**Hand-over after the visit to the swimming-robot group**

The customer is a university group that studies how eels and sea snakes move. They want a modular swimming snake robot: a jointed body that swims by a sideways wave and can wrap itself round floating things. They build the robots themselves for their own experiments, two a year, and students assemble, rinse and alter them.

What they need:
- **Swimming:** every joint swings 40° each way at 0.5 Hz.
- **Gripping:** close round a floating buoy 250 mm across and tow it. The buoy weighs 0.5 kg. Each joint must give 3.1 N m for short peaks.
- **Feeling:** joint torque is their main data. Light contacts must not be lost in friction.
- **Water:** outdoor fresh-water pools, down to 1 m. Without power the robot must float upright at the surface.
- **Size:** the obstacle wall in their pool has openings 110 mm wide and 130 mm high, and the robot must pass them straight. Their transport case takes 1.1 m.
- **Mass:** at most 4 kg, so that one person can lift it out.
- **Supply:** people stand in the water, so 24 V and no more. The power box on the bank has two isolated outputs, and each trips above 5 A. Total continuous power is 106 W. The computer on the bank talks CAN.
- **Tether:** they will pull the robot to the bank by it, with up to 20 N.
- **Service:** all plugs must be within reach using hand tools, without taking a joint apart.

**Money:** €12,000 a robot for parts, bought and made. There is no separate budget for moulds or special cutters.

They have a small workshop and order the rest outside. How we make it and who supplies it is up to us.

The designer's answer:

**What the wave and the buoy ask**

A swing of 40° at 0.5 Hz peaks at 2π × 0.5 × 40 = 126°/s, which is slow. The grip sets the torque (3.1 N m) and the bend. The wall's openings set the width, and so how much float fits beside the body.

**1. Five links, four joints, 180 mm apart**

All axes are vertical, since the wave is sideways. With 96 mm over the floats, the links' centre lines lie 125 + 48 = 173 mm from the buoy's centre. At 180 mm spacing each joint then bends 2 × atan(90/173) = 55°. Three joints at 240 mm would need about 70° and touch the buoy in fewer places. A fifth joint would cost another motor, driver and 17 ceramic bearings. Four joints it is, with a working range of ±60° and stops at ±65°.

**2. Let the water in**

Dry joints need a shaft seal each, and a seal's friction changes with wear and pressure. It would hide the light contacts that the group wants to measure. So the joints have no seals. Water runs through motor and gears and cools them, and motor current stands for torque. In return, everything inside must live wet:
- coated stator and magnets;
- open silicon nitride bearings;
- anodised aluminium and stainless steel;
- acetal gears that run without oil.

**3. Sixteen to one, in plastic**

A frameless 40 × 8 mm motor gives 0.1 N m lasting and 0.22 N m at its peak. One planetary stage of 4:1 would give under 0.9 N m. Two stages give 0.22 × 16 × 0.88 = 3.1 N m peak and 1.4 N m rated; the 88% efficiency is an estimate.

- Both stages share one ring of 54 teeth, module 0.8, with 18-tooth suns and planets.
- Three planets share the load: 0.22 × 4 × 0.94 / (3 × 0.0072 m) = 38 N a mesh in the second stage.
- A one-piece ring needs a special cutter, or a 1 mm end mill about 25 mm long. The budget rules out the first and stiffness the second. The ring is therefore five like plates, each 4.9 mm thick, milled from sheet.
- Acetal creeps under screws and swells in water. Six aluminium spacers, 25 mm long, take the clamping. The plates total 24.5 mm, which leaves 0.5 mm to swell.
- The suns are pressed on splines of four broad round lobes, with no sharp corner to start a crack.

**4. Hold each joint from both sides**

The actuator stands in the front of its own link. The link ahead reaches over it with an upper arm, screwed to the output, and under it with a lower arm on a pivot bearing. With the upper arm alone, two thin bearings 5.5 mm apart would take all the tilting. The fork spreads that over about 72 mm.

The lower arm's screws stand in 4 mm holes and are tightened once the pivot has found its bearing. Two 3 mm spring pins, in holes drilled through arm and frame together, then fix its place. At 65° the arm's flank meets a lug, 24 mm out along the flank: 3.1 / 0.024 = 129 N.

**5. Find the angle without a wet sensor on the output**

One magnetic chip under the motor shaft serves both commutation and joint angle. Its reading repeats every 360/16 = 22.5° of the joint. After a cold start each joint therefore creeps to both stops and takes the middle. It accepts them only if they lie 130 ± 3° apart; an obstacle shortens that span and is noticed.

**6. Foam above and beside, weight below**

An air-filled hull would sink at the first leak. Closed-cell foam can't flood. Slabs 20 mm thick lie on the decks, and more foam fills the frames. Two 9 mm sheets on each side of a middle link bring the width to 60 + 4 × 9 = 96 mm. A third sheet would make 114 mm and jam in the wall. A stainless plate low in the head trims it. Nose and fin are 2 mm shells that flood through drains and vents.

**7. Two 24 V rails that never meet**

Each bank output feeds two joints by its own tether line. The fore line carries the CAN pair as well. The harness across J3 carries only CAN and 0 V, and its plugs have no 24 V pin, so one output can't feed the other's fault.

Harnesses cross J2, J3 and J4 under the belly, through the axis, so their free length of 119 mm stays the same. Feet 6 mm deep guard them. Each driver is potted in a solid ABS tray with blind holes, and only its immersion-proof sockets stand out.

**How the pieces are made, at two robots a year**

- **Frames, nose, fin, line clamps:** sintered PA12. Ledges, clips and lugs come with the piece, and no mould is needed. In frames, nose and fin, metal inserts take the screws.
- **Decks, arms, collars:** 3 mm aluminium 6061-T6, laser-cut, drilled in a jig and anodised.
- **Motor cases, bells, caps, covers, carriers:** turned aluminium. On cases, bells and output carriers, the two diameters that must run truest to each other are cut in one chucking.
- **Motor shafts:** turned stainless steel with a milled spline.
- **Suns and planets:** acetal, turned and hobbed.
- **Floats:** routed from foam sheet.
- **Bought:** motors, bearings, magnets, moulded cables, screws and inserts. The circuit boards come from a board shop.

**Assembly and service**

1. Bond stator and rear bearing into the case. Fit the rotor and close the case with the end bell.
2. Stand the shaft's rear rim on a hollow anvil and press on the first sun, so that no force passes the ceramic bearings.
3. Fit the encoder board in its cap, pour the silicone, and screw the cap on.
4. Stack ring plates, spacers and both planet stages, dry. Six long screws draw collar, cover, spacers and motor together.
5. Screw the potted drivers and then the actuators into the frames, and plug in the leads, harnesses and tether lines.
6. Fit nose, fin, trim weight, inner foam, decks and upper arms. Then build the chain from the tail forward: lower each link onto the output behind it and close its fork from below.
7. Snap the harnesses into their clips, press on the top floats and glue on the side floats.
8. Find the zeros and trim in a tank. Rinse and dry after use.

For service a top float pulls off its mushroom pads, and four screws free the deck over the plugs. The joint stays whole.

**Check against the brief**

- **Openings 110 × 130 mm:** met. 96 mm wide; 113 mm high, or 116 mm with a tether line lying on top.
- **Case 1.1 m:** met. 144 + 3 × 180 + 290 = 974 mm.
- **Mass 4 kg:** to be weighed. The budget is 3 kg, but a first tally of pieces gives about 3.4 kg.
- **Swing 40° at 0.5 Hz:** the range is met. The drive is laid out for 360°/s; drag in the flooded motor is to be tested. The water's load on the swinging links must first be worked out against the rated 1.4 N m.
- **3.1 N m:** to be tested. The sum gives 3.1 N m with no margin. The second sun is the weakest piece, at an estimated 35 MPa in its roots with its press. That has still to be set against wet acetal's strength in fatigue and creep. Below 88% efficiency, the motor or the ratio must grow.
- **250 mm buoy:** to be tested, as is towing. The grip asks for 55° between middle links and about 59° at the slimmer tail, so the last joint has only 1° to spare. If that proves too little, the tail needs thicker side floats.
- **Light contacts:** to be tested. Gear friction remains, and the group must tell us the smallest torque that counts. If friction hides it, the output needs a torque sensor.
- **Floats upright:** to be tested. Displacement is estimated at 1.06 times the mass, a thin margin. How far the centre of buoyancy lies above the centre of mass is yet to be calculated.
- **Depth 1 m:** to be tested by soaking. The plugs are rated to 2 m.
- **24 V, 106 W:** the voltage is met; uncapped, the power is missed by about 1 W. Four motors at their rated current can draw 4 × 1.1 A × 24 V = 106 W, and the controllers add 4 × 3.3 V × 0.1 A = 1.3 W, so the gait computer must cap the total. Two joints at their peak draw 2 × 2.5 = 5 A, all that an output gives, so the controller must keep both from peaking together.
- **Tether 20 N:** to be tested on the clamps.
- **Plugs within reach:** met, though in the tail the fin must come off too, by four screws.
- **€12,000:** not costed. Motors, 68 ceramic bearings and 20 sockets with their plugs must be priced before release. Four joints, plate-built rings and mould-free processes serve it.

Other trade-offs: a failed driver is replaced whole, since it is potted. There is no brake, so the grip opens without power. Homing needs free space on both sides. The robot can't steer up or down, and as it floats it can't dive to 1 m. Whether it must is an open question to the group; diving would need tilting fins or variable ballast.

design.py (build123d, millimetres) builds the pieces and their assembly, and ends with product, the parts list, where each made piece names the folder of its shop programs. Its other words: bodies: what moves as one, the first standing still; joins: how the copies of a body hold; joints: a tree, each at 0 in the pose drawn; stops: copies that meet at the end of a range; couples: gears, screws, belts and cables; cables: drawn only; order: each copy with the way it comes from, and how far; show: about six seconds of the product at work; yearly: how many are made in a year; spec: the ratings, loads, sizes and flows of such a product; drives: what moves each axis; balances: it walks, flies, swims or balances; tolerances: datums, sizes and fits that matter, by piece. Part 1 of 3:

FILE: design.py
"""Swimming snake robot: five links, four flooded planetary actuators, foam floats and a tail fin.

A link's pieces share one frame: its own joint is the z axis, +x runs aft to the next joint, z = 0 is the underside of its lower arm.
Each actuator stands in the front of the link behind its joint; its output carries the upper arm of the link ahead.
"""
import math

from build123d import *


# ---- Chain
PITCH = 180
HEADING = -10  # of the head
BENDS = (-4, -32, -16, 46)  # J1 to J4, from the straight body
SWING = 60  # each way from the straight body, as far as the controller goes
STOP = 65  # where the lower arm meets a lug; a joint finds its zero midway between the two

# ---- Fasteners
M2, M3 = 2, 3
M2_CLEAR, M3_CLEAR = 2.2, 3.4
M2_CORE, M3_CORE = 1.6, 2.5
CSK_D = 6.8  # ISO 10642 M3
WELL_D = 6.5  # room for an ISO 4762 M3 head
INSERT_D, INSERT_L, INSERT_HOLE, SHORT_INSERT_L = 4, 6, 8, 4
INSERT_FLANGE = (6, 1)  # across and thick; it is melted in flush
SPRING_PIN_D, SPRING_PIN_L, SPRING_PIN_WALL, SPRING_PIN_LEAD, SPRING_PIN_SLOT = 3, 10, 0.3, 0.6, 0.36  # ISO 13337
EDGE = 0.3  # lead-in and edge break
FIT = 0.04  # play of spigots, off the shaft
SLIP = 0.03  # play of aluminium journals in ceramic rings, off the shaft; at 60 C the output's journal has grown by 0.02
PRESS = 0.03  # of pins, which are of the same aluminium as their holes, so that the water makes no cell of the two
PRINT_PLAY = 0.3

# ---- Frames
WIDTH, WALL, PLATE = 60, 3, 3
FRAME_Z, FLOOR_Z, COLLAR_Z, DECK_Z = 4, 9, 74, 84
WALL_X, LEDGE_X, POST_X, FRAME_END = 16, 29, 48, 146
BEAM_L, BEAM_H = 12, 9
SCREW_Y, LEDGE_Y = 22, 17
COLLAR_SCREWS = [(x, y) for x in (34, 42) for y in (-SCREW_Y, SCREW_Y)]
ARM_X, ARM_ROOT_W, ARM_END_D = 124, 52, 24
ARM_SCREWS = [(x, y) for x in (130, 141) for y in (-19, 19)]
# The lower arm's screws stand in wide holes and are tightened last, when its pivot has found the bearing. They draw it onto the flanges
# of their inserts, so the nylon carries none of the preload. Two spring pins, drilled through arm and frame together, then keep its place
ARM_HOLE, ARM_PLAY = 4, 0.6
ARM_PINS = [(135.5, y) for y in (-14, 14)]
ARM_FLANK = math.degrees(math.atan2(ARM_ROOT_W / 2, FRAME_END - PITCH) - math.acos(ARM_END_D / 2 / math.hypot(PITCH - FRAME_END, ARM_ROOT_W / 2)))  # the way it faces
LUG, LUG_AT = (10, 8.5), 24  # thick and long, and how far along that flank: 3.1 N m press it with 130 N
FEET = 6  # lugs and rails reach this far below the lower arms, and keep the harness off the ground
PILOT_H = 2.5  # the boss that places an upper arm by its window
DECK_X, DECK_END, HUB_D = 30, 165, 29
HEAD_X, HEAD_WALL = 92, 4
TAIL_END, TONGUE_L, TONGUE_W, TONGUE_Z = 98, 12, 28, 66
# A middle link's deck lifts off its driver while the upper arm keeps the joint whole
LINK_BEAM_X, SEAM = 109, 0.5
DECK_SPAN = {"head": (HEAD_X, DECK_END), "link": (DECK_X, ARM_X - SEAM), "arm": (ARM_X, DECK_END), "tail": (DECK_X, TAIL_END)}
DECK_WINDOW = {"head": (104, 144, 28), "link": (42, 114, 28), "arm": (130, 158, 20), "tail": (58, 88, 28)}  # from x, to x, wide
DECK_SCREWS = {"arm": ARM_SCREWS, **{kind: [(x, y) for x in xs for y in (-SCREW_Y, SCREW_Y)] for kind, xs in (("head", (98, 140)), ("link", (52, 115)), ("tail", (52, 92)))}}
FIN_SCREWS = [(TAIL_END + TONGUE_L / 2, y) for y in (-9, 9)]
FIN_SEAT_Z = 76
FIN_WINDOW, FIN_WINDOW_Z = (42, 46), 43
NOSE_SPIGOT_W, NOSE_BOSS_H = 30, 11  # the spigot lies on the floor, in a sleeve under the front beam, and is screwed from below
NOSE_SCREWS = [(HEAD_X + BEAM_L / 2, y) for y in (-8, 8)]
WEIGHT, WEIGHT_X = (24, 44, 5), 117
WEIGHT_SCREWS = [(WEIGHT_X, y) for y in (-15, 15)]

# ---- Nose and fin: x, width, underside, top, corner radius
SHELL = 2
NOSE_ROWS = [(36, 23, 34, 76, 5), (50, 30, 22, 78, 6), (64, 38, 13, 80, 7), (78, 49, 7, 81, 7), (HEAD_X, 54, 4, 82, 7)]
FIN_ROWS = [(TAIL_END, 52, 4, 82, 8), (122, 53, 4, 81, 9), (146, 51, 5, 80, 10), (170, 38, 7, 78, 10), (194, 26, 8, 77, 9),
            (218, 23, 7, 77, 9), (242, 21, 6, 77, 8), (266, 16, 6, 76, 6), (290, 5, 12, 70, 2)]
DRAIN_D = 5
VENT, VENT_Z = 3, 76  # lets the air out as nose and fin flood

# ---- Floats: from x, to x
FOAM, FOAM_R, FOAM_EDGE = 20, 2, 1
TOP_W, TAIL_TOP_W = 52, 76
TOP_SPAN = {"head": (98, DECK_END), "link": (DECK_X, DECK_END), "tail": (46, TAIL_END)}
CORE_SPAN = {"head": (104, 128), "link": (56, 105)}
SIDE_SPAN = {"head": (86, 132), "link": (36, 126), "tail": (44, 134)}
SIDE_T = {"head": 7.5, "link": 9, "tail": 9}  # of one sheet
SIDE_LAYERS = 2  # glued face to face, with a seam along them; the tail has one
SIDE_H, SIDE_Z = 70, 47  # height and its middle
TAIL_SIDE_H, TAIL_SIDE_Z = 44, 58
INNER_L = 30  # blocks between the walls bring the displacement to 1.06 times the mass
INNER_FLOATS = {"head": (FRAME_END, (24, 44)), "link": (FRAME_END, (15, 35, 55)), "tail": (TAIL_END - BEAM_L, (64,))}  # aft face, undersides
PAD, PADS = 20, {"head": (116,), "link": (68, 93), "tail": (73,)}  # in the decks' windows; the top floats pull off them to bare the screws
TAIL_PAD, TAIL_PAD_T, TAIL_TAB_T = (63, 112), 3, 6

# ---- Ceramic bearings: bore, outside, width
SMALL_BEARING = (8, 16, 4)  # ISO 15, 618/8
OUTPUT_BEARING = (25, 32, 4)  # ISO 15, 61705
PLANET_BEARING = (4, 8, 3)  # MR84
RING_BOND = 0.02  # a ceramic ring would crack if pressed on or into metal: it takes a retaining compound that lets it be drawn again
SMALL_SEAT, JOURNAL, OUTPUT_SEAT = SMALL_BEARING[1] + RING_BOND, SMALL_BEARING[0] - RING_BOND, OUTPUT_BEARING[1] + RING_BOND
SMALL_LIP, SMALL_SHOULDER = 14, 10
END_PLAY = 0.2

# ---- Motor
STATOR_D, STATOR_BORE, STACK, COIL_H, COIL_D, SLOTS = 40, 25.5, 8, 3.6, 37, 12
ROTOR_D, ROTOR_BORE, ROTOR_L, POLES = 24.7, 17, 12, 14
BOND, ROTOR_BOND = 0.05, 0.03
STACK_Z = 26
ROTOR_Z = STACK_Z + (STACK - ROTOR_L) / 2
CASE_D, FLANGE_D, SPIGOT_D, COIL_ROOM = 45, 59, 42, 39
CASE_Z, CASE_STEP_Z, REAR_BEARING_Z, CASE_FLOOR_Z, CASE_FLANGE_Z, CASE_TOP = 15, 17, 16, 20, 36, 42
FLOODS, FLOOD_D, FLOOD_Z, FLOOR_FLOOD_R, BELL_FLOOD_R = 6, 4, 23, 12, 14
BELL_Z, RING_Z, SPIGOT_H, RECESS_H = 39, 44, 1, 1.5
BOLT_R, BOLT_ANGLE = 26.5, 30
# The winder splices the motor's lead to the upper coils and pots the splices and 7 of its jacket in a lug of the winding's own resin.
# The lug goes down a notch in the case's rim with the stator, so the plug passes no hole; the end bell closes the notch
NOTCH_W, NOTCH_Z = 7, STACK_Z + STACK - 0.5
SPLICE_W, SPLICE_X, SPLICE_TOP = 6, (COIL_D / 2 - 3, STATOR_D / 2 + 0.5, FLANGE_D / 2), (BELL_Z - 0.5, CASE_TOP - 1)  # a low neck under the bell's spigot, then the lug
MOTOR_LEAD_Z, MOTOR_JACKET_X = 37.5, 22.5
SHAFT_Z, ROTOR_SEAT_D, ROTOR_SEAT_H = 14.5, 19, 1.5
MAGNET_D, MAGNET_H = 6, 2.5

# ---- Encoder cap and board
CAP_Z, CUP_D, CUP_Z, CAP_SCREW_R, CAP_SEAT_Z, CAP_WELL_D = FRAME_Z, 29, 10.5, 17.5, 8, 6
CUP_FLOOR_Z, LAND_W, LAND_R = 9.5, 5, 2.5  # the board stands on two lands, so that the silicone runs under it
BAY_X, BAY_W, BAY_Z = (12, 19.5), 6, 8.5  # here the lead's jacket ends, with 1 of silicone under it and 1.5 over and beside it
ENCODER_LEAD_Z, JACKET_END_X = 11, 14
ENCODER_D, ENCODER_T, ENCODER_SCREW_Y, ENCODER_PAD_X, SILICONE_Z = 26, 1, 10, 9, 14
ENCODER_THREAD, ENCODER_DRILL = 3.7, 4.4  # blind: no hole leads from the water to the board
CHIP_ROOM = (-8.2, 5.5, -5.8, 2.8, 1.3)
LEAD_ANGLE = 30  # the encoder's lead leaves so far to port; the motor's leaves straight aft
SLEEVE_D, SLEEVE_L, SLEEVE_R = 4.3, 4, 19  # its grommet in a hole of FLOOD_D, as it swells on the lead, and where it begins

# ---- Reducer: two planetary stages in one ring gear
MODULE, PRESSURE_ANGLE, BACKLASH = 0.8, 20, 0.08
SUN_TEETH, PLANET_TEETH, PLANETS = 18, 18, 3
RING_TEETH = SUN_TEETH + 2 * PLANET_TEETH
STAGE = 1 + RING_TEETH / SUN_TEETH
ORBIT = MODULE * (SUN_TEETH + PLANET_TEETH) / 2
SUN_TIP_D, PLANET_TIP_D = MODULE * (SUN_TEETH + 2), MODULE * (PLANET_TEETH + 1.5)  # the planets' stub teeth clear the ring's round roots; contact ratios 1.4
# The ring is a stack of like plates, each as thick as a 1 mm end mill is long; the involutes end at RING_FLANK_R in a round that this cutter leaves
RING_PLATES, RING_PLATE_T, RING_TIP_D, RING_FLANK_R, RING_TOP = 5, 4.9, SPIGOT_D, MODULE * (RING_TEETH / 2 + 0.65), 69
# The screws clamp metal only: six spacers take the plates' torque in radial slots, and leave them room to swell, 0.5 upward and 0.2 outward
SPACER_D, SPACER_BORE, SPACER_L, SPACER_LEAD, SLOT_SPAN = 5, 3.2, RING_TOP - RING_Z, (0.15, 0.5), (BOLT_R - 0.2, BOLT_R + 0.1)
SUN_W, SUN_PLAY = 8.5, 0.4
# Each sun is pressed on a spline of four round lobes, which carry the torque; they are broad, so that the press doesn't split the acetal.
# The press is across the spline: it takes up the bands of both pieces and the acetal's swelling, and no more
LOBES, SPLINE_D, LOBE_R, FLUTE_R, SPLINE_PRESS = 4, 7.7, 1.6, 3, 0.05
LOBE_AT = SPLINE_D / 2 - LOBE_R
FLUTE_AT = LOBE_AT * math.cos(math.pi / LOBES) + math.sqrt((LOBE_R + FLUTE_R) ** 2 - (LOBE_AT * math.sin(math.pi / LOBES)) ** 2)
PLANET_W, PLANET_RIB, PLANET_RIB_D, PLANET_PRESS = 8, 1, 6.8, 0.04  # a bearing on each side of the rib, which shuts it in if the acetal swells
PIN_HOLE, PIN_GRIP, PIN_COLLAR_D, PIN_COLLAR_H = 4.5, 3.5, 5.2, 1
PIN_JOURNAL = 2 * PLANET_BEARING[2] + PLANET_RIB
CARRIER_Z = (54.5, 67.5)  # undersides of the first carrier and the output carrier
SUN_Z = tuple(z - SUN_PLAY - SUN_W for z in CARRIER_Z)
SPLINE_L = SUN_W - EDGE
CARRIER_D, CARRIER_T, CARRIER_FLOOD_D, CARRIER_FLOOD_R, SUN_SEAT_D = 37, 3.5, 6, 11, 10
OUTPUT_DISC_T, OUTPUT_SHOULDER_D, PIN_DRILL, PIN_DRILL_DEPTH, PIN_REAM_DEPTH = 5, 27, 4.3, 4.4, 3.8
OUTPUT_BEARING_Z = (73, 78.5)

# ---- Output; the blue cover is of aluminium, so that its bearing seats keep their size in the water
COVER_D, COVER_TOP, COVER_RECESS_D, COVER_RIB_D, COVER_EDGE = 46, 83, 38.5, 30, 1
COVER_SPIGOT_H, COVER_RING_D = 1.5, 35  # the shallow ring round the hub
HUB_SCREW_R, HUB_PILOT_D, HUB_BORE, HUB_THREAD, HUB_DRILL = 10, 8, 4, 8, 10
HUB_RING_D, HUB_RING_H = 28, 1.3  # leaves the output 0.2 of end play
PIVOT_HOLE, PIVOT_PLAY = 6, 0.5  # the play along the axis takes up the printed frame's height

# ---- Driver
BOARD, BOARD_R, BOARD_X, BOARD_Z = (58, 47, 1.6), 2, 65, 17
BOARD_HOLES = [(x, y) for x in (-25.5, 13) for y in (-20, 20)]
BOARD_HOLE_D, BOARD_PILOT, BOARD_PILOT_DEPTH, BOARD_LAND_W = 2.4, 1.7, 5.5, 6
# The tray is cut from solid ABS, which has no pores and to which the resin bonds; all its holes are blind, so no way leads from the water to the board
TRAY_WALL, TRAY_GAP, TRAY_R, TRAY_TOP, POTTING_TOP = 2, 1, 3, 29, 28
TRAY_BOSS_D, TRAY_BOSS_TOP, TRAY_INSERT_HOLE = 8, BOARD_Z - 1, 5.5
PARTS_ROOM, STORAGE_AT, STORAGE_ROOM = (-26, 18, -21, 22, 3.6), (12, 11.5), (9, 9.6, 6.8)  # what the low parts and the storage capacitor fill
TRAY_SCREWS = [(BOARD_X - 12, 0), (BOARD_X + 12, 0)]
# Round push-pull sockets for lasting immersion, by their middles on the board; all lie under the deck's opening, with 14 for a finger before and behind each plug
SOCKETS = {"fore": (23.5, 14.5), "line": (23.5, 0), "aft": (23.5, -14.5), "motor": (1, 10), "encoder": (1, -10)}
SOCKET_KINDS = ("bus", "motor", "encoder")
SOCKET_D, SOCKET_H, SOCKET_BORE, SOCKET_DEPTH, KEY = 10, 13, 7, 9, 0.5
PLUG_D, PLUG_GRIP, PLUG_H, BOOT_D, PLUG_NOSE = 9, 12, 19, 5, 8.5
LATCH_W, LATCH_T, LATCH_ROOM, BARB, BARB_L = 2.4, 0.35, 0.5, 0.35, 1.2  # two fingers, drawn in by the plug's grip
PLUG_TOP = BOARD_Z + BOARD[2] + SOCKET_H + PLUG_H

# ---- Cables
HARNESS_D, LINE_D, LEAD_D = 3.6, 3, 3  # clips and clamps squeeze their jackets, which are drawn round
HARNESS_BEND, LINE_BEND = 11, 10  # radii where they lie still
# The harness crosses each joint under the belly, through the axis, where its length stays the same; it bends to radius 34 at full swing
BELLY_Z, FORE_CLIP_X, AFT_CLIP_X, WELL_X, FLOOR_WINDOW_X, HARNESS_SLOT = -2.2, BOARD_X, 120, 105, 107, (8, 5)
CLIP_L, CLIP_WALL, CLIP_EYE, CLIP_MOUTH, CLIP_SLIT = 6, 1.2, 3.5, 3, 2.6  # each jaw opens 0.3, with 3.5 N
GUARD_T, GUARD_GAP = 4, 0.6
# A line is two cores of 1.1 with the CAN pair in their hollows, under 0.4 of polyurethane. The clamp's groove holds it loosely;
# three round ribs squeeze it by 13% and leave it room to spread, and a horn keeps it off the deck's edge
CLAMP, CLAMP_X, CLAMP_SCREW_Y, HORN_W = (9, 22, 6.5), 38, 6.5, 8
GROOVE_W, GROOVE_H, CLAMP_SQUEEZE = LINE_D + 0.6, LINE_D + 0.2, 0.4
RIBS, RIB_R, RIB_PITCH = 3, 1, 3
HORN_AT = (34, COLLAR_Z + PLATE + LINE_D / 2 + LINE_BEND)  # x and z of the middle of the line's bend

UP = (Align.CENTER, Align.CENTER, Align.MIN)
DOWN = (Align.CENTER, Align.CENTER, Align.MAX)


def polar(radius, count, start=0):
    return [(radius * math.cos(a), radius * math.sin(a)) for a in (math.radians(start + 360 * k / count) for k in range(count))]


def level(z, points):
    return [(x, y, z) for x, y in points]


BOLTS = polar(BOLT_R, 6, BOLT_ANGLE)
HUB_SCREWS = polar(HUB_SCREW_R, 6)
PIN_ANGLE = 30  # the output's pins lie between its screws
CAP_SCREWS = polar(CAP_SCREW_R, 3, 60)
CASE_SCREWS = polar(CAP_SCREW_R, 3, 60 - LEAD_ANGLE)
FLOOR_FLOODS = polar(FLOOR_FLOOD_R, 3, -LEAD_ANGLE)
BELL_FLOODS = polar(BELL_FLOOD_R, FLOODS)
CARRIER_FLOODS = polar(CARRIER_FLOOD_R, PLANETS, 60)
ENCODER_SCREWS = [(0, y) for y in (-ENCODER_SCREW_Y, ENCODER_SCREW_Y)]
CLAMP_SCREWS = [(CLAMP_X, y) for y in (-CLAMP_SCREW_Y, CLAMP_SCREW_Y)]


# ======== Shared features
def turned(steps):
    """Half section from (diameter, z) corners, ready to revolve about z."""
    with BuildSketch(Plane.XZ) as section:
        Polygon(*[(d / 2, z) for d, z in steps], align=None)
    return section.sketch


def block(x0, x1, y0, y1, z0, z1):
    return Solid.make_box(x1 - x0, y1 - y0, z1 - z0, Plane((x0, y0, z0)))


def half_tooth(teeth, radius, backlash):
    """Half the angle that an involute tooth fills at this radius."""
    pitch_r, angle = MODULE * teeth / 2, math.radians(PRESSURE_ANGLE)
    local = math.acos(min(1, pitch_r * math.cos(angle) / radius))
    return (math.pi * MODULE / 2 - backlash) / (2 * pitch_r) + math.tan(angle) - angle - math.tan(local) + local


def round_root(teeth, radius, backlash):
    """The round that closes a ring gear's gap where its flanks end at this radius: its own radius, and how far out it reaches."""
    half = half_tooth(teeth, radius, backlash)
    lean = math.acos(MODULE * teeth / 2 * math.cos(math.radians(PRESSURE_ANGLE)) / radius) - half
    own = radius * math.sin(half) / math.cos(lean)
    return own, radius * math.cos(half) + own * (1 - math.sin(lean))


def gear_outline(teeth, inner_r, outer_r, backlash, phase=0, crown_r=None):
    """Involute teeth between two radii, the first one at the angle phase; their tips may be rounded out to crown_r."""
    start_r = max(inner_r, MODULE * teeth / 2 * math.cos(math.radians(PRESSURE_ANGLE)))
    radii = (start_r, (start_r + outer_r) / 2, outer_r)
    at = lambda r, a: (r * math.cos(a), r * math.sin(a))
    foot, step = half_tooth(teeth, start_r, backlash), 2 * math.pi / teeth
    with BuildSketch() as outline:
        with BuildLine():
            for middle in (math.radians(phase) + k * step for k in range(teeth)):
                flanks = [[at(r, middle + side * half_tooth(teeth, r, backlash)) for r in radii] for side in (-1, 1)]
                for side, flank in zip((-1, 1), flanks):
                    ThreePointArc(*flank)
                    if start_r > inner_r:
                        Line(at(inner_r, middle + side * foot), flank[0])
                ThreePointArc(flanks[0][-1], at(crown_r or outer_r, middle), flanks[1][-1])
                ThreePointArc(at(inner_r, middle + foot), at(inner_r, middle + step / 2), at(inner_r, middle + step - foot))
        make_face()
    return outline.sketch


def spur_outline(teeth, tip_d):
    return gear_outline(teeth, MODULE * (teeth / 2 - 1.25), tip_d / 2, BACKLASH)


def lofted(rows, wall=0):
    """A smooth body along x through rounded sections; with a wall, the room inside it."""
    with BuildPart() as body:
        for x, wide, low, high, corner in rows:
            with BuildSketch(Plane.YZ.offset(x)):
                with Locations((0, (low + high) / 2)):
                    RectangleRounded(wide - 2 * wall, high - low - 2 * wall, corner - wall)
        loft()
    return body.part


# ======== Frames, printed in black nylon
def frame_tub(front, end):
    """Floor, side walls and the rear beam."""
    with BuildPart() as tub:
        add(block(front, end, -WIDTH / 2, WIDTH / 2, FRAME_Z, DECK_Z))
        with BuildSketch(Plane.YZ.offset(front)):
            with Locations((0, FLOOR_Z)):
                Rectangle(WIDTH - 2 * WALL, DECK_Z, align=(Align.CENTER, Align.MIN))
        extrude(amount=end - front, mode=Mode.SUBTRACT)
        add(block(end - BEAM_L, end, -WIDTH / 2, WIDTH / 2, DECK_Z - BEAM_H, DECK_Z))
    return tub.part


def cable_clip(x):
    """Two thin jaws that hang from the floor between two guards; the harness snaps in from below, over their lead-in."""
    outside = CLIP_EYE / 2 + CLIP_WALL
    with BuildPart() as clip:
        with BuildSketch(Plane.YZ.offset(x)):
            with Locations((0, BELLY_Z)):
                Circle(outside)
                Rectangle(CLIP_SLIT + 2 * CLIP_WALL, FRAME_Z - BELLY_Z, align=(Align.CENTER, Align.MIN))
                Circle(CLIP_EYE / 2, mode=Mode.SUBTRACT)
                Rectangle(CLIP_SLIT, FRAME_Z - BELLY_Z, align=(Align.CENTER, Align.MIN), mode=Mode.SUBTRACT)
                Rectangle(CLIP_MOUTH, outside, align=(Align.CENTER, Align.MAX), mode=Mode.SUBTRACT)
            with Locations((0, BELLY_Z - CLIP_WALL)):
                Trapezoid(CLIP_MOUTH + outside, outside * math.sin(math.radians(60)), 60, align=(Align.CENTER, Align.MAX), mode=Mode.SUBTRACT)
            with Locations(*[(side * (outside + GUARD_GAP + GUARD_T / 2), FRAME_Z) for side in (-1, 1)]):
                Rectangle(GUARD_T, FRAME_Z + FEET, align=(Align.CENTER, Align.MAX))
        extrude(amount=CLIP_L / 2, both=True)
    return clip.part


def stop_lugs():
    """Under the foot ring; at STOP each lies flat on a flank of the lower arm of the link ahead."""
    with BuildPart() as lugs:
        with BuildSketch(Plane.XY.offset(FRAME_Z)):
            with Locations(Rot(0, 0, ARM_FLANK - STOP) * Pos((ARM_END_D + LUG[0]) / 2, LUG_AT)):
                RectangleRounded(*LUG, 1)
        extrude(amount=-FRAME_Z - FEET)
        chamfer(lugs.faces().sort_by(Axis.Z)[0].edges(), 0.5)
        mirror(about=Plane.XZ)
    return lugs.part


def driven_frame(end):
    """A tub with the foot ring and ledges that hold an actuator, and the seat of its driver."""
    with BuildPart() as frame:
        add(frame_tub(WALL_X, end))
        add(block(WALL_X, POST_X, -WIDTH, WIDTH, COLLAR_Z, DECK_Z), mode=Mode.SUBTRACT)
        for y0, y1 in ((LEDGE_Y, WIDTH / 2), (-WIDTH / 2, -LEDGE_Y)):
            add(block(LEDGE_X, POST_X, y0, y1, COLLAR_Z - BEAM_H, COLLAR_Z))
            add(block(POST_X, CORE_SPAN["link"][0], y0, y1, COLLAR_Z - BEAM_H, DECK_Z))
        with BuildSketch(Plane.XY.offset(FRAME_Z)):
            Circle(WIDTH / 2)
            Rectangle(WALL_X, WIDTH, align=(Align.MIN, Align.CENTER))
        extrude(amount=FLOOR_Z - FRAME_Z)
        with Locations((0, 0, FLOOR_Z)):
            CounterSinkHole(CASE_D / 2 + PRINT_PLAY, CASE_D / 2 + 1, FLOOR_Z - FRAME_Z, counter_sink_angle=90)
        with Locations(*level(COLLAR_Z, COLLAR_SCREWS)):
            Cylinder(INSERT_D / 2, INSERT_HOLE, align=DOWN, mode=Mode.SUBTRACT)
        with Locations(*[Location((x, y, FRAME_Z), (180, 0, 0)) for x, y in TRAY_SCREWS]):
            CounterSinkHole(M3_CLEAR / 2, CSK_D / 2, FLOOR_Z - FRAME_Z, counter_sink_angle=90)
        with BuildSketch(Plane.XY):  # flood slots beside the tray's screws
            with Locations((BOARD_X, -15), (BOARD_X, 15)):
                SlotOverall(48, 12)
        extrude(amount=FLOOR_Z, mode=Mode.SUBTRACT)
        with BuildSketch(Plane.XZ):  # windows that save weight
            with Locations((BOARD_X + 3, 45)):
                RectangleRounded(40, 24, 5)
        extrude(amount=WIDTH, both=True, mode=Mode.SUBTRACT)
        add(cable_clip(FORE_CLIP_X))
        add(stop_lugs())
    return frame.part


def deck_window(kind, play=0):
    x0, x1, wide = DECK_WINDOW[kind]
    with BuildSketch() as window:
        with Locations(((x0 + x1) / 2, 0)):
            RectangleRounded(x1 - x0 - 2 * play, wide - 2 * play, 8 - play)
    return window.sketch


def fork_frame(tub, kind, upper_arm, beam_x):
    """Adds what carries the deck, the two arms and the core float."""
    with BuildPart() as pilot:
        with BuildSketch(Plane.XY.offset(DECK_Z)):
            add(deck_window(upper_arm, PRINT_PLAY))
        extrude(amount=PILOT_H)
        chamfer(pilot.faces().sort_by(Axis.Z)[-1].edges(), 0.5)
        add(block(beam_x, FRAME_END, -WIDTH, WIDTH, DECK_Z, DECK_Z + PLATE), mode=Mode.INTERSECT)
    with BuildPart() as frame:
        add(tub)
        add(pilot.part)
        add(block(ARM_X, FRAME_END, -WIDTH / 2, WIDTH / 2, -FEET, FRAME_Z))
        add(block(ARM_X, FRAME_END, -ARM_ROOT_W / 2 - ARM_PLAY, ARM_ROOT_W / 2 + ARM_PLAY, -FEET, PLATE), mode=Mode.SUBTRACT)  # leaves a rail on each side
        chamfer(frame.edges().group_by(Axis.Z)[0], 0.5)
        add(block(*CORE_SPAN[kind], -WIDTH, WIDTH, DECK_Z - FOAM, DECK_Z), mode=Mode.SUBTRACT)
        with Locations(*level(PLATE, ARM_SCREWS)):
            Cylinder(INSERT_D / 2, INSERT_HOLE, align=UP, mode=Mode.SUBTRACT)
            Cylinder(INSERT_FLANGE[0] / 2 + PRINT_PLAY, INSERT_FLANGE[1], align=UP, mode=Mode.SUBTRACT)
        with Locations(*level(PLATE, ARM_PINS)):
            Cylinder(SPRING_PIN_D / 2, FLOOR_Z - PLATE, align=UP, mode=Mode.SUBTRACT)
        with Locations(*level(DECK_Z, DECK_SCREWS[kind])):
            Cylinder(INSERT_D / 2, INSERT_HOLE, align=DOWN, mode=Mode.SUBTRACT)
    return frame.part


def make_link_frame():
    with BuildPart() as frame:
        add(driven_frame(FRAME_END))
        add(block(LINK_BEAM_X, FRAME_END, -WIDTH / 2, WIDTH / 2, DECK_Z - BEAM_H, DECK_Z))
        with Locations(*level(DECK_Z, DECK_SCREWS["arm"])):
            Cylinder(INSERT_D / 2, INSERT_HOLE, align=DOWN, mode=Mode.SUBTRACT)
        with BuildSketch(Plane.XY):  # both harnesses and the water pass here
            with Locations((FLOOR_WINDOW_X, 0)):
                RectangleRounded(18, 42, 5)
        extrude(amount=FLOOR_Z, mode=Mode.SUBTRACT)
        add(cable_clip(AFT_CLIP_X))
    return fork_frame(frame.part, "link", "arm", LINK_BEAM_X)


def harness_slot(x0, x1, top):
    """The harness rises into the tail through its lower tongue and the fin's root"""
    return block(x0, x1, -HARNESS_SLOT[1] / 2, HARNESS_SLOT[1] / 2, 0, top)


def make_tail_frame():
    with BuildPart() as frame:
        add(driven_frame(TAIL_END))
        add(block(TAIL_END - BEAM_L, TAIL_END, -WIDTH / 2, WIDTH / 2, TONGUE_Z, DECK_Z))
        for z0, z1 in ((FRAME_Z, FLOOR_Z), (TONGUE_Z, TONGUE_Z + INSERT_L)):  # tongues that carry the fin
            add(block(TAIL_END, TAIL_END + TONGUE_L, -TONGUE_W / 2, TONGUE_W / 2, z0, z1))
        add(harness_slot(WELL_X - HARNESS_SLOT[0] / 2, TAIL_END + TONGUE_L, FLOOR_Z), mode=Mode.SUBTRACT)
        with Locations(*level(DECK_Z, DECK_SCREWS["tail"]), *level(TONGUE_Z + INSERT_L, FIN_SCREWS)):
            Cylinder(INSERT_D / 2, INSERT_HOLE, align=DOWN, mode=Mode.SUBTRACT)
        with Locations(*[Location((x, y, FRAME_Z), (180, 0, 0)) for x, y in FIN_SCREWS]):
            CounterSinkHole(M3_CLEAR / 2, CSK_D / 2, FLOOR_Z - FRAME_Z, counter_sink_angle=90)
    return frame.part


def make_head_frame():
    sleeve = NOSE_SPIGOT_W / 2 + PRINT_PLAY
    with BuildPart() as tub:
        add(frame_tub(HEAD_X, FRAME_END))
        add(block(HEAD_X, HEAD_X + HEAD_WALL, -WIDTH / 2, WIDTH / 2, FRAME_Z, DECK_Z))
        add(block(HEAD_X, HEAD_X + BEAM_L, -WIDTH / 2, WIDTH / 2, DECK_Z - BEAM_H, DECK_Z))
        add(block(HEAD_X, HEAD_X + BEAM_L, -sleeve - WALL, sleeve + WALL, FRAME_Z, DECK_Z))
        add(block(HEAD_X, HEAD_X + BEAM_L, -sleeve, sleeve, FLOOR_Z, DECK_Z - BEAM_H), mode=Mode.SUBTRACT)
        with Locations(*[Location((x, y, FRAME_Z), (180, 0, 0)) for x, y in WEIGHT_SCREWS + NOSE_SCREWS]):
            CounterSinkHole(M3_CLEAR / 2, CSK_D / 2, FLOOR_Z - FRAME_Z, counter_sink_angle=90)
    return fork_frame(tub.part, "head", "head", FRAME_END - BEAM_L)


# ======== Nose and fin, printed in blue nylon; both flood
def vent(x, depth):
    """A hole from the root face at x into the top of the hollow, and a groove across that face to both sides."""
    with BuildPart() as passage:
        with BuildSketch(Plane.YZ.offset(x)):
            with Locations((0, VENT_Z)):
                Circle(VENT / 2)
        extrude(amount=depth)
        with Locations((x, 0, VENT_Z)):
            Box(VENT, WIDTH, VENT + 1)
    return passage.part


def make_nose():
    half, end, top = NOSE_SPIGOT_W / 2, HEAD_X + BEAM_L - PRINT_PLAY, DECK_Z - BEAM_H - PRINT_PLAY
    with BuildPart() as room:
        add(lofted(NOSE_ROWS, SHELL))
        add(block(NOSE_ROWS[0][0] + SHELL, HEAD_X - HEAD_WALL, -WIDTH, WIDTH, 0, DECK_Z), mode=Mode.INTERSECT)
    with BuildPart() as nose:
        add(lofted(NOSE_ROWS))
        add(room.part, mode=Mode.SUBTRACT)
        add(block(HEAD_X, end, -half, half, FLOOR_Z, top))
        chamfer(nose.faces().sort_by(Axis.X)[-1].edges(), 0.5)
        add(block(HEAD_X - HEAD_WALL - 1, end, WALL - half, half - WALL, FLOOR_Z + NOSE_BOSS_H, top - WALL), mode=Mode.SUBTRACT)
        with Locations(*level(FLOOR_Z, NOSE_SCREWS)):
            Cylinder(INSERT_D / 2, INSERT_HOLE, align=UP, mode=Mode.SUBTRACT)
        with Locations((NOSE_ROWS[-2][0], 0, 0)):  # drain
            Cylinder(DRAIN_D / 2, 20, align=UP, mode=Mode.SUBTRACT)
        add(vent(HEAD_X, -HEAD_WALL - 2), mode=Mode.SUBTRACT)
    return nose.part


def make_tail_fin():
    pocket, half = TAIL_END + TONGUE_L + PRINT_PLAY, TONGUE_W / 2 + PRINT_PLAY
    with BuildPart() as room:
        add(lofted(FIN_ROWS[:-1], SHELL))
        add(block(TAIL_END - 1, pocket + SHELL, -WIDTH, WIDTH, 0, DECK_Z), mode=Mode.SUBTRACT)
    with BuildPart() as fin:
        add(lofted(FIN_ROWS))
        add(room.part, mode=Mode.SUBTRACT)
        with BuildSketch(Plane.YZ.offset(TAIL_END)):  # the root is open to the frame
            with Locations((0, FIN_WINDOW_Z)):
                RectangleRounded(*FIN_WINDOW, 6)
        extrude(amount=TONGUE_L + 2 * SHELL, mode=Mode.SUBTRACT)
        add(harness_slot(TAIL_END, WELL_X + HARNESS_SLOT[0] / 2, FIN_WINDOW_Z), mode=Mode.SUBTRACT)
        add(block(TAIL_END, pocket, -half, half, 0, FLOOR_Z), mode=Mode.SUBTRACT)
        add(block(TAIL_END, pocket, -half, half, TONGUE_Z - 2, TONGUE_Z + INSERT_L), mode=Mode.SUBTRACT)
        with Locations(*level(FLOOR_Z, FIN_SCREWS)):
            Cylinder(INSERT_D / 2, INSERT_HOLE, align=UP, mode=Mode.SUBTRACT)
        with Locations(*level(DECK_Z, FIN_SCREWS)):
            CounterBoreHole(M3_CLEAR / 2, WELL_D / 2, DECK_Z - FIN_SEAT_Z, DECK_Z - TONGUE_Z)
        with Locations(*[(row[0], 0, 0) for row in FIN_ROWS[1:-1:2]]):  # drains
            Cylinder(DRAIN_D / 2, 20, align=UP, mode=Mode.SUBTRACT)
        add(vent(TAIL_END, TONGUE_L + 2 * SHELL), mode=Mode.SUBTRACT)
    return fin.part


# ======== Plates, black anodised
def deck_outline(kind):
    front, end = DECK_SPAN[kind]
    with BuildSketch() as outline:
        with Locations(((front + end) / 2, 0)):
            RectangleRounded(end - front, WIDTH, 3)
        if kind in CORE_SPAN:
            x0, x1 = CORE_SPAN[kind]
            with Locations(((x0 + x1) / 2, -WIDTH / 2), ((x0 + x1) / 2, WIDTH / 2)):
                RectangleRounded(x1 - x0, WIDTH - TOP_W, 1.5, mode=Mode.SUBTRACT)
        if end == DECK_END:
            with Locations((PITCH - HUB_D / 2, 0)):  # the tongue that lies on the output
                SlotCenterToCenter(HUB_D, HUB_D)
        add(deck_window(kind), mode=Mode.SUBTRACT)
    return outline.sketch


def deck(kind):
    with BuildPart() as plate:
        extrude(deck_outline(kind), PLATE)
        with Locations(*level(PLATE, DECK_SCREWS[kind])):
            CounterSinkHole(M3_CLEAR / 2, CSK_D / 2, counter_sink_angle=90)
        if DECK_SPAN[kind][1] == DECK_END:
            with Locations((PITCH, 0)):
                Hole(HUB_PILOT_D / 2)
                with Locations(*HUB_SCREWS):
                    Hole(M3_CLEAR / 2)
    return plate.part


def make_deck():
    return deck("link")


def make_upper_arm():
    return deck("arm")


def make_head_deck():
    return deck("head")


def make_tail_deck():
    return deck("tail")


def lower_arm_outline():
    """A root as wide as its pad, tapering to the eye"""
    ((along, y),) = polar(ARM_END_D / 2, 1, ARM_FLANK)
    x = PITCH + along
    with BuildSketch() as outline:
        with BuildLine():
            Polyline((x, y), (FRAME_END, ARM_ROOT_W / 2), (ARM_X, ARM_ROOT_W / 2), (ARM_X, -ARM_ROOT_W / 2), (FRAME_END, -ARM_ROOT_W / 2), (x, -y))
            ThreePointArc((x, -y), (PITCH + ARM_END_D / 2, 0), (x, y))
        make_face()
        fillet(outline.vertices().filter_by_position(Axis.X, ARM_X, FRAME_END), 3)
        with Locations((FRAME_END, 0)):
            RectangleRounded(30, 20, 8, mode=Mode.SUBTRACT)
    return outline.sketch


def make_lower_arm():
    with BuildPart() as arm:
        extrude(lower_arm_outline(), PLATE)
        with Locations(*ARM_SCREWS):
            Hole(ARM_HOLE / 2)
        with Locations(*ARM_PINS):
            Hole(SPRING_PIN_D / 2)
        with Locations((PITCH, 0)):
            Hole(PIVOT_HOLE / 2)
    return arm.part


def collar_outline():
    with BuildSketch() as outline:
        Rectangle(POST_X - 0.5, WIDTH, align=(Align.MIN, Align.CENTER))
        with Locations((POST_X, 0)):  # the line dips into the frame here
            RectangleRounded(9, 10, 2, mode=Mode.SUBTRACT)
        fillet(outline.vertices().group_by(Axis.X)[-1], 1.5)
        Circle(WIDTH / 2)
        Circle((COVER_D + PRINT_PLAY) / 2, mode=Mode.SUBTRACT)
    return outline.sketch


def make_collar():
    with BuildPart() as collar:
        extrude(collar_outline(), PLATE)
        with Locations(*BOLTS):
            Hole(M3_CLEAR / 2)
        with Locations(*level(PLATE, COLLAR_SCREWS)):
            CounterSinkHole(M3_CLEAR / 2, CSK_D / 2, counter_sink_angle=90)
        with Locations(*CLAMP_SCREWS):
            Hole(M3 / 2)
    return collar.part


def weight_outline():
    with BuildSketch() as outline:
        with Locations((WEIGHT_X, 0)):
            RectangleRounded(*WEIGHT[:2], 3)
    return outline.sketch


def make_trim_weight():
    with BuildPart() as weight:
        extrude(weight_outline(), WEIGHT[2])
        with Locations(*WEIGHT_SCREWS):
            Hole(M3 / 2)
    return weight.part


def make_line_clamp():
    horn_x, horn_z = HORN_AT[0] - CLAMP_X, HORN_AT[1] - COLLAR_Z - PLATE
    with BuildPart() as horn:
        with Locations((horn_x, 0, horn_z)):
            Cylinder(LINE_BEND - LINE_D / 2, HORN_W, rotation=(90, 0, 0))
        fillet(horn.edges().filter_by(GeomType.CIRCLE), 1)
        add(block(horn_x - LINE_BEND, horn_x, -HORN_W, HORN_W, 0, DECK_Z - COLLAR_Z), mode=Mode.INTERSECT)
        add(block(DECK_X - CLAMP_X - PRINT_PLAY, 0, -HORN_W, HORN_W, CLAMP[2], horn_z), mode=Mode.SUBTRACT)  # room for the deck
    with BuildPart() as clamp:
        with BuildSketch():
            RectangleRounded(*CLAMP[:2], 2)
        extrude(amount=CLAMP[2])
        add(horn.part)
        with BuildSketch(Plane.YZ):
            SlotOverall(2 * GROOVE_H, GROOVE_W, rotation=90)
        extrude(amount=CLAMP[0], both=True, mode=Mode.SUBTRACT)
        with Locations((0, 0, LINE_D - CLAMP_SQUEEZE + RIB_R)):
            with GridLocations(RIB_PITCH, 0, RIBS, 1):
                Cylinder(RIB_R, GROOVE_W + 1, rotation=(90, 0, 0))
        with Locations(*[(0, y, CLAMP[2]) for _, y in CLAMP_SCREWS]):
            CounterSinkHole(M3_CLEAR / 2, CSK_D / 2, counter_sink_angle=90)
    return clamp.part


# ======== Floats, closed-cell foam; each is drawn lying on a flat face
def span(ends):
    return ends[1] - ends[0]


def foam_slab(length, width, thick):
    with BuildPart() as slab:
        with BuildSketch():
            RectangleRounded(length, width, FOAM_R)
        extrude(amount=thick)
        chamfer(slab.faces().sort_by(Axis.Z)[-1].edges(), FOAM_EDGE)
    return slab.part


SLABS = {
    "top_float": (span(TOP_SPAN["link"]), TOP_W, FOAM),
    "head_float": (span(TOP_SPAN["head"]), TOP_W, FOAM),
    "tail_float": (span(TOP_SPAN["tail"]), TAIL_TOP_W, FOAM),
    "side_float": (span(SIDE_SPAN["link"]), SIDE_H, SIDE_T["link"]),
    "head_side_float": (span(SIDE_SPAN["head"]), SIDE_H, SIDE_T["head"]),
    "core_float": (span(CORE_SPAN["link"]), WIDTH, FOAM),
    "head_core_float": (span(CORE_SPAN["head"]), WIDTH, FOAM),
    "inner_float": (INNER_L, WIDTH - 2 * WALL, FOAM),
}


def make_top_float():
    return foam_slab(*SLABS["top_float"])


def make_head_float():
    return foam_slab(*SLABS["head_float"])


def make_tail_float():
    return foam_slab(*SLABS["tail_float"])


def make_side_float():
    return foam_slab(*SLABS["side_float"])


def make_head_side_float():
    return foam_slab(*SLABS["head_side_float"])


def make_core_float():
    return foam_slab(*SLABS["core_float"])


def make_head_core_float():
    return foam_slab(*SLABS["head_core_float"])


def make_inner_float():
    return foam_slab(*SLABS["inner_float"])


def make_tail_side_float():
    """Lies on its outer face: a pad that is glued to the frame, and a tab that hooks behind it."""
    thick = SIDE_T["tail"]
    with BuildPart() as side:
        with BuildSketch():
            with Locations((sum(SIDE_SPAN["tail"]) / 2, 0)):
                RectangleRounded(span(SIDE_SPAN["tail"]), TAIL_SIDE_H, FOAM_R)
        extrude(amount=thick)
        add(block(*TAIL_PAD, -TAIL_SIDE_H / 2, TAIL_SIDE_H / 2, thick, thick + TAIL_PAD_T))
        add(block(TAIL_END, TAIL_PAD[1], -TAIL_SIDE_H / 2, TAIL_SIDE_H / 2, thick, thick + TAIL_TAB_T))
    return side.part


# ======== Actuator: turned pieces, as (diameter, z) from the underside up
def rising(d, z, inside=False):
    """The broken corner where a diameter starts at the face z."""
    step = 2 * EDGE if inside else -2 * EDGE
    return [(d + step, z), (d, z + EDGE)]


def ending(d, z, inside=False):
    """The broken corner where a diameter ends at the face z."""
    step = 2 * EDGE if inside else -2 * EDGE
    return [(d, z - EDGE), (d + step, z)]


def straight(d, z0, z1):
    return [(d, z0), (d, z1)]


SPIGOT, PIVOT_JOURNAL, OUTPUT_JOURNAL = SPIGOT_D - FIT, SMALL_BEARING[0] - SLIP, OUTPUT_BEARING[0] - SLIP
PLANET_SEAT, PLANET_JOURNAL = PLANET_BEARING[1] - PLANET_PRESS, PLANET_BEARING[0] - RING_BOND
PLANET_RIB_Z = ((PLANET_W - PLANET_RIB) / 2, (PLANET_W + PLANET_RIB) / 2)
BELL_TOP, CAP_TOP = RING_Z + SPIGOT_H, CASE_Z + RECESS_H
FRONT_BEARING_TOP = BELL_Z + SMALL_BEARING[2]
OUTPUT_BEARING_TOP = tuple(z + OUTPUT_BEARING[2] for z in OUTPUT_BEARING_Z)
COVER_Z = RING_TOP - COVER_SPIGOT_H
OUTPUT_TOP = DECK_Z + PLATE + 0.5

CASE_OUTSIDE = [*rising(SPIGOT, CASE_Z), (SPIGOT, CASE_STEP_Z), *rising(CASE_D, CASE_STEP_Z), (CASE_D, CASE_FLANGE_Z), *rising(FLANGE_D, CASE_FLANGE_Z), *ending(FLANGE_D, CASE_TOP)]
CASE_INSIDE = [*straight(SMALL_LIP, CASE_Z, REAR_BEARING_Z), (SMALL_SEAT, REAR_BEARING_Z), *ending(SMALL_SEAT, CASE_FLOOR_Z, True),
               *straight(COIL_ROOM, CASE_FLOOR_Z, STACK_Z), (STATOR_D + BOND, STACK_Z), *ending(STATOR_D + BOND, CASE_TOP, True)]
BELL_OUTSIDE = [*rising(STATOR_D, BELL_Z), (STATOR_D, CASE_TOP), *rising(FLANGE_D, CASE_TOP), *ending(FLANGE_D, RING_Z), (SPIGOT, RING_Z), *ending(SPIGOT, BELL_TOP)]
BELL_INSIDE = [*rising(SMALL_SEAT, BELL_Z, True), (SMALL_SEAT, FRONT_BEARING_TOP), *straight(SMALL_LIP, FRONT_BEARING_TOP, BELL_TOP)]
CAP_OUTSIDE = [*rising(CASE_D, CAP_Z), *ending(CASE_D, CAP_TOP)]
CAP_POCKET = [*rising(SMALL_SEAT, CAP_Z, True), (SMALL_SEAT, CAP_Z + SMALL_BEARING[2]), *straight(SMALL_LIP, CAP_Z + SMALL_BEARING[2], CAP_Z + SMALL_BEARING[2] + 0.5)]
CAP_CUP = [*straight(CUP_D, CUP_Z, CASE_Z), (SPIGOT_D, CASE_Z), *ending(SPIGOT_D, CAP_TOP, True)]
SPACER_END = SPACER_D - FIT - 2 * SPACER_LEAD[0]
SPACER_OUTSIDE = [(SPACER_END, 0), *straight(SPACER_D - FIT, SPACER_LEAD[1], SPACER_L - SPACER_LEAD[1]), (SPACER_END, SPACER_L)]
COVER_OUTSIDE = [*rising(SPIGOT, COVER_Z), (SPIGOT, RING_TOP), *rising(FLANGE_D, RING_TOP), *ending(FLANGE_D, COLLAR_Z),
                 *straight(COVER_D, COLLAR_Z, COVER_TOP - COVER_EDGE), (COVER_D - 2 * COVER_EDGE, COVER_TOP)]
COVER_LOWER = [*straight(COVER_RECESS_D, COVER_Z, OUTPUT_BEARING_Z[0]), *rising(OUTPUT_SEAT, OUTPUT_BEARING_Z[0], True), (OUTPUT_SEAT, OUTPUT_BEARING_TOP[0]),
               *straight(COVER_RIB_D, OUTPUT_BEARING_TOP[0], OUTPUT_BEARING_Z[1])]
COVER_UPPER = [(OUTPUT_SEAT, OUTPUT_BEARING_Z[1]), *ending(OUTPUT_SEAT, OUTPUT_BEARING_TOP[1], True), *straight(COVER_RING_D, OUTPUT_BEARING_TOP[1], COVER_TOP)]
SHAFT_OUTSIDE = [*rising(JOURNAL, SHAFT_Z), (JOURNAL, CASE_FLOOR_Z), *straight(SMALL_SHOULDER, CASE_FLOOR_Z, ROTOR_Z - ROTOR_SEAT_H), *straight(ROTOR_SEAT_D, ROTOR_Z - ROTOR_SEAT_H, ROTOR_Z),
                 (ROTOR_BORE - ROTOR_BOND, ROTOR_Z), *ending(ROTOR_BORE - ROTOR_BOND, ROTOR_Z + ROTOR_L), *straight(SMALL_SHOULDER, ROTOR_Z + ROTOR_L, BELL_Z - END_PLAY),
                 *straight(JOURNAL, BELL_Z - END_PLAY, SUN_Z[0] + SPLINE_L)]
SHAFT_POCKET = straight(MAGNET_D + BOND, SHAFT_Z, SHAFT_Z + MAGNET_H)
CARRIER_OUTSIDE = [*rising(CARRIER_D, CARRIER_Z[0]), *ending(CARRIER_D, CARRIER_Z[0] + CARRIER_T), *straight(SUN_SEAT_D, CARRIER_Z[0] + CARRIER_T, SUN_Z[1] + SPLINE_L)]
OUTPUT_OUTSIDE = [*rising(CARRIER_D, CARRIER_Z[1]), *ending(CARRIER_D, CARRIER_Z[1] + OUTPUT_DISC_T), *straight(OUTPUT_SHOULDER_D, CARRIER_Z[1] + OUTPUT_DISC_T, OUTPUT_BEARING_Z[0]),
                  (OUTPUT_JOURNAL, OUTPUT_BEARING_Z[0]), *ending(OUTPUT_JOURNAL, DECK_Z), (HUB_PILOT_D - FIT, DECK_Z), *ending(HUB_PILOT_D - FIT, OUTPUT_TOP)]
PLANET_INSIDE = [*rising(PLANET_SEAT, 0, True), (PLANET_SEAT, PLANET_RIB_Z[0]), *straight(PLANET_RIB_D, *PLANET_RIB_Z), (PLANET_SEAT, PLANET_RIB_Z[1]), *ending(PLANET_SEAT, PLANET_W, True)]
PIN_OUTSIDE = [*rising(PLANET_JOURNAL, -PIN_COLLAR_H - PIN_JOURNAL), (PLANET_JOURNAL, -PIN_COLLAR_H), *straight(PIN_COLLAR_D, -PIN_COLLAR_H, 0), (PIN_HOLE + PRESS, 0), *ending(PIN_HOLE + PRESS, PIN_GRIP)]
PIVOT_OUTSIDE = [*rising(PIVOT_HOLE + PRESS, 0), (PIVOT_HOLE + PRESS, PLATE), *straight(SMALL_SHOULDER, PLATE, CAP_Z - PIVOT_PLAY), (PIVOT_JOURNAL, CAP_Z - PIVOT_PLAY),
                 *ending(PIVOT_JOURNAL, CAP_Z + SMALL_BEARING[2] - EDGE)]

def solid_section(outside):
    return turned([(0, outside[0][1]), *outside, (0, outside[-1][1])])


def make_motor_case():
    with BuildPart() as case:
        revolve(turned(CASE_OUTSIDE + CASE_INSIDE[::-1]), Axis.Z)
        with Locations(*level(CASE_FLANGE_Z, BOLTS)):
            Cylinder(M3 / 2, CASE_TOP - CASE_FLANGE_Z, align=UP, mode=Mode.SUBTRACT)
        with Locations(*level(CASE_Z, CASE_SCREWS)):
            Cylinder(M3 / 2, CASE_FLOOR_Z - CASE_Z, align=UP, mode=Mode.SUBTRACT)
        with Locations(*level(CASE_Z, FLOOR_FLOODS)):
            Cylinder(FLOOD_D / 2, CASE_FLOOR_Z - CASE_Z, align=UP, mode=Mode.SUBTRACT)
        with Locations((0, 0, FLOOD_Z)):  # flood holes
            with PolarLocations(COIL_ROOM / 2, FLOODS, BOLT_ANGLE):
                Cylinder(FLOOD_D / 2, CASE_D - COIL_ROOM + 1, rotation=(0, 90, 0), mode=Mode.SUBTRACT)
        add(block(0, FLANGE_D, -NOTCH_W / 2, NOTCH_W / 2, NOTCH_Z, CASE_TOP), mode=Mode.SUBTRACT)
    return case.part


def make_end_bell():
    with BuildPart() as bell:
        revolve(turned(BELL_OUTSIDE + BELL_INSIDE[::-1]), Axis.Z)
        for points, d in ((BOLTS, M3_CLEAR), (BELL_FLOODS, FLOOD_D)):
            with Locations(*level(BELL_TOP, points)):
                Hole(d / 2)
    return bell.part


def cup_floor():
    """The cup less the two lands on which the board stands."""
    with BuildSketch() as floor:
        Circle(CUP_D / 2)
        with PolarLocations(ENCODER_SCREW_Y + LAND_W, len(ENCODER_SCREWS), 90):
            SlotCenterToCenter(2 * LAND_W, LAND_W, mode=Mode.SUBTRACT)
        fillet([v for v in floor.vertices() if abs(v.Y) > ENCODER_SCREW_Y + 1], LAND_R)
    return floor.sketch


def cup_rooms(top):
    """What is milled out of the turned cup: the room under the board, and the lead's bay up to top."""
    with BuildPart() as rooms:
        with BuildSketch(Plane.XY.offset(CUP_FLOOR_Z)):
            add(cup_floor())
        extrude(amount=CUP_Z - CUP_FLOOR_Z)
        with BuildSketch(Plane.XY.offset(BAY_Z)):
            with Locations((sum(BAY_X) / 2, 0)):
                SlotOverall(span(BAY_X), BAY_W)
        extrude(amount=top - BAY_Z)
    return rooms.part


def make_encoder_cap():
    with BuildPart() as cap:
        revolve(turned([(0, CAP_POCKET[-1][1]), *CAP_POCKET[::-1], *CAP_OUTSIDE, *CAP_CUP[::-1], (0, CUP_Z)]), Axis.Z)
        add(cup_rooms(CASE_Z), mode=Mode.SUBTRACT)
        with BuildSketch(Plane.YZ.offset(sum(BAY_X) / 2)):
            with Locations((0, ENCODER_LEAD_Z)):
                Circle(FLOOD_D / 2)
        extrude(amount=CASE_D / 2, mode=Mode.SUBTRACT)
        with Locations(*[Location((x, y, CAP_Z), (180, 0, 0)) for x, y in CAP_SCREWS]):
            CounterBoreHole(M3_CLEAR / 2, CAP_WELL_D / 2, CAP_SEAT_Z - CAP_Z)
        with Locations(*level(CUP_Z, ENCODER_SCREWS)):
            Cylinder(M2 / 2, ENCODER_THREAD, align=DOWN, mode=Mode.SUBTRACT)
            Cylinder(M2_CORE / 2, ENCODER_DRILL, align=DOWN, mode=Mode.SUBTRACT)
    return cap.part


def spline_outline(grow=0):
    """The sun's bore: round lobes and flutes that run into each other, with no corner to start a crack; grow is added all round."""
    lobe_r, flute_r = LOBE_R + grow, FLUTE_R - grow
    lobes = [Vector(spot) for spot in polar(LOBE_AT, LOBES)]
    flutes = [Vector(spot) for spot in polar(FLUTE_AT, LOBES, 180 / LOBES)]
    meet = lambda lobe, flute: lobe + (flute - lobe).normalized() * lobe_r
    with BuildSketch() as outline:
        with BuildLine():
            for n, (lobe, flute) in enumerate(zip(lobes, flutes)):
                ThreePointArc(meet(lobe, flutes[n - 1]), lobe + lobe.normalized() * lobe_r, meet(lobe, flute))
                ThreePointArc(meet(lobe, flute), flute - flute.normalized() * flute_r, meet(lobes[(n + 1) % LOBES], flute))
        make_face()
    return outline.sketch


def spline_cut(z):
    """What is milled off a stub above z to leave the spline for a sun gear, with its lead-in."""
    with BuildPart() as spline:
        with BuildSketch(Plane.XY.offset(z)):
            add(spline_outline(SPLINE_PRESS / 2))
        extrude(amount=SPLINE_L)
        chamfer(spline.faces().sort_by(Axis.Z)[-1].edges(), EDGE)
    with BuildPart() as waste:
        with Locations((0, 0, z)):
            Cylinder(SUN_SEAT_D, SUN_W, align=UP)
        add(spline.part, mode=Mode.SUBTRACT)
    return waste.part


def make_motor_shaft():
    with BuildPart() as shaft:
        revolve(turned([(0, SHAFT_POCKET[-1][1]), *SHAFT_POCKET[::-1], *SHAFT_OUTSIDE, (0, SHAFT_OUTSIDE[-1][1])]), Axis.Z)
        add(spline_cut(SUN_Z[0]), mode=Mode.SUBTRACT)
    return shaft.part


def make_sun_gear():
    with BuildPart() as sun:
        extrude(spur_outline(SUN_TEETH, SUN_TIP_D), SUN_W)
        extrude(spline_outline(), SUN_W, mode=Mode.SUBTRACT)
    return sun.part


def make_planet_gear():
    with BuildPart() as planet:
        extrude(spur_outline(PLANET_TEETH, PLANET_TIP_D), PLANET_W)
        revolve(solid_section(PLANET_INSIDE), Axis.Z, mode=Mode.SUBTRACT)
    return planet.part


RING_ROUND_R, RING_ROOT_R = round_root(RING_TEETH, RING_FLANK_R, -BACKLASH)
RING_GAP_ANGLE = BOLT_ANGLE + 180 / RING_TEETH  # a tooth faces each slot


def spacer_slot():
    with BuildSketch() as slot:
        with Locations((sum(SLOT_SPAN) / 2, 0)):
            SlotCenterToCenter(span(SLOT_SPAN), SPACER_D)
    return slot.sketch


def make_ring_gear():
    """One plate; its teeth stand alike to all six slots, either way up."""
    with BuildPart() as ring:
        with BuildSketch():
            Circle(WIDTH / 2)
            with PolarLocations(0, len(BOLTS), BOLT_ANGLE):
                add(spacer_slot(), mode=Mode.SUBTRACT)
        extrude(amount=RING_PLATE_T)
        extrude(gear_outline(RING_TEETH, RING_TIP_D / 2, RING_FLANK_R, -BACKLASH, RING_GAP_ANGLE, RING_ROOT_R), RING_PLATE_T, mode=Mode.SUBTRACT)
    return ring.part


def make_ring_spacer():
    with BuildPart() as spacer:
        revolve(turned(SPACER_OUTSIDE + straight(SPACER_BORE, SPACER_L, 0)), Axis.Z)
    return spacer.part


def make_first_carrier():
    with BuildPart() as carrier:
        revolve(solid_section(CARRIER_OUTSIDE), Axis.Z)
        add(spline_cut(SUN_Z[1]), mode=Mode.SUBTRACT)
        for points, d in ((polar(ORBIT, PLANETS), PIN_HOLE), (CARRIER_FLOODS, CARRIER_FLOOD_D)):
            with Locations(*level(CARRIER_Z[0] + CARRIER_T, points)):
                Hole(d / 2)
    return carrier.part


def make_output_carrier():
    with BuildPart() as carrier:
        revolve(turned(OUTPUT_OUTSIDE + straight(HUB_BORE, OUTPUT_TOP, CARRIER_Z[1])), Axis.Z)
        with Locations(*level(CARRIER_Z[1], polar(ORBIT, PLANETS, PIN_ANGLE))):
            Cylinder(PIN_HOLE / 2, PIN_REAM_DEPTH, align=UP, mode=Mode.SUBTRACT)
            Cylinder(PIN_DRILL / 2, PIN_DRILL_DEPTH, align=UP, mode=Mode.SUBTRACT)
        with Locations(*level(DECK_Z, HUB_SCREWS)):
            Cylinder(M3 / 2, HUB_THREAD, align=DOWN, mode=Mode.SUBTRACT)
            Cylinder(M3_CORE / 2, HUB_DRILL, align=DOWN, mode=Mode.SUBTRACT)
    return carrier.part


def make_output_cover():
    with BuildPart() as cover:
        revolve(turned(COVER_OUTSIDE + (COVER_LOWER + COVER_UPPER)[::-1]), Axis.Z)
        with Locations(*level(COLLAR_Z, BOLTS)):
            Hole(M3_CLEAR / 2)
    return cover.part


def make_hub_ring():
    with BuildPart() as ring:
        Cylinder(HUB_RING_D / 2, HUB_RING_H, align=UP)
        Hole((OUTPUT_BEARING[0] + FIT) / 2)
    return ring.part


def make_planet_pin():
    with BuildPart() as pin:
        revolve(solid_section(PIN_OUTSIDE), Axis.Z)
    return pin.part


def make_pivot_pin():
    with BuildPart() as pin:
        revolve(solid_section(PIVOT_OUTSIDE), Axis.Z)
    return pin.part


# ======== Electrics
def make_encoder_board():
    with BuildPart() as board:
        Cylinder(ENCODER_D / 2, ENCODER_T, align=UP)
        with Locations(*ENCODER_SCREWS):
            Hole(M2_CLEAR / 2)
    return board.part


def make_encoder_silicone():
    """Poured under vacuum into the primed cup; it runs under the board, and closes over the chip, the screws' heads and the end of the lead's jacket."""
    top = CUP_Z + ENCODER_T
    with BuildPart() as silicone:
        add(cup_rooms(SILICONE_Z))
        with Locations((0, 0, CUP_Z)):
            Cylinder(CUP_D / 2, SILICONE_Z - CUP_Z, align=UP)
        with Locations((0, 0, CUP_Z)):
            Cylinder(ENCODER_D / 2, ENCODER_T, align=UP, mode=Mode.SUBTRACT)
        add(block(*CHIP_ROOM[:4], top, top + CHIP_ROOM[4]), mode=Mode.SUBTRACT)
        with Locations(*level(top, ENCODER_SCREWS)):
            Cylinder(M2, M2, align=UP, mode=Mode.SUBTRACT)
        with BuildSketch(Plane.YZ.offset(JACKET_END_X)):
            with Locations((0, ENCODER_LEAD_Z)):
                Circle(LEAD_D / 2)
        extrude(amount=SPIGOT_D, mode=Mode.SUBTRACT)
        with Locations((SLEEVE_R + SLEEVE_L / 2, 0, ENCODER_LEAD_Z)):
            Cylinder(SLEEVE_D / 2, SLEEVE_L, rotation=(0, 90, 0), mode=Mode.SUBTRACT)
    return silicone.part


def make_driver_board():
    with BuildPart() as board:
        with BuildSketch():
            RectangleRounded(*BOARD[:2], BOARD_R)
            with Locations(*BOARD_HOLES):
                Circle(BOARD_HOLE_D / 2, mode=Mode.SUBTRACT)
        extrude(amount=BOARD[2])
    return board.part


TRAY_INSIDE = (BOARD[0] + 2 * TRAY_GAP, BOARD[1] + 2 * TRAY_GAP)
TRAY_OUTSIDE = (TRAY_INSIDE[0] + 2 * TRAY_WALL, TRAY_INSIDE[1] + 2 * TRAY_WALL, TRAY_R + TRAY_WALL)
TRAY_FLOOR_Z = FLOOR_Z + TRAY_WALL
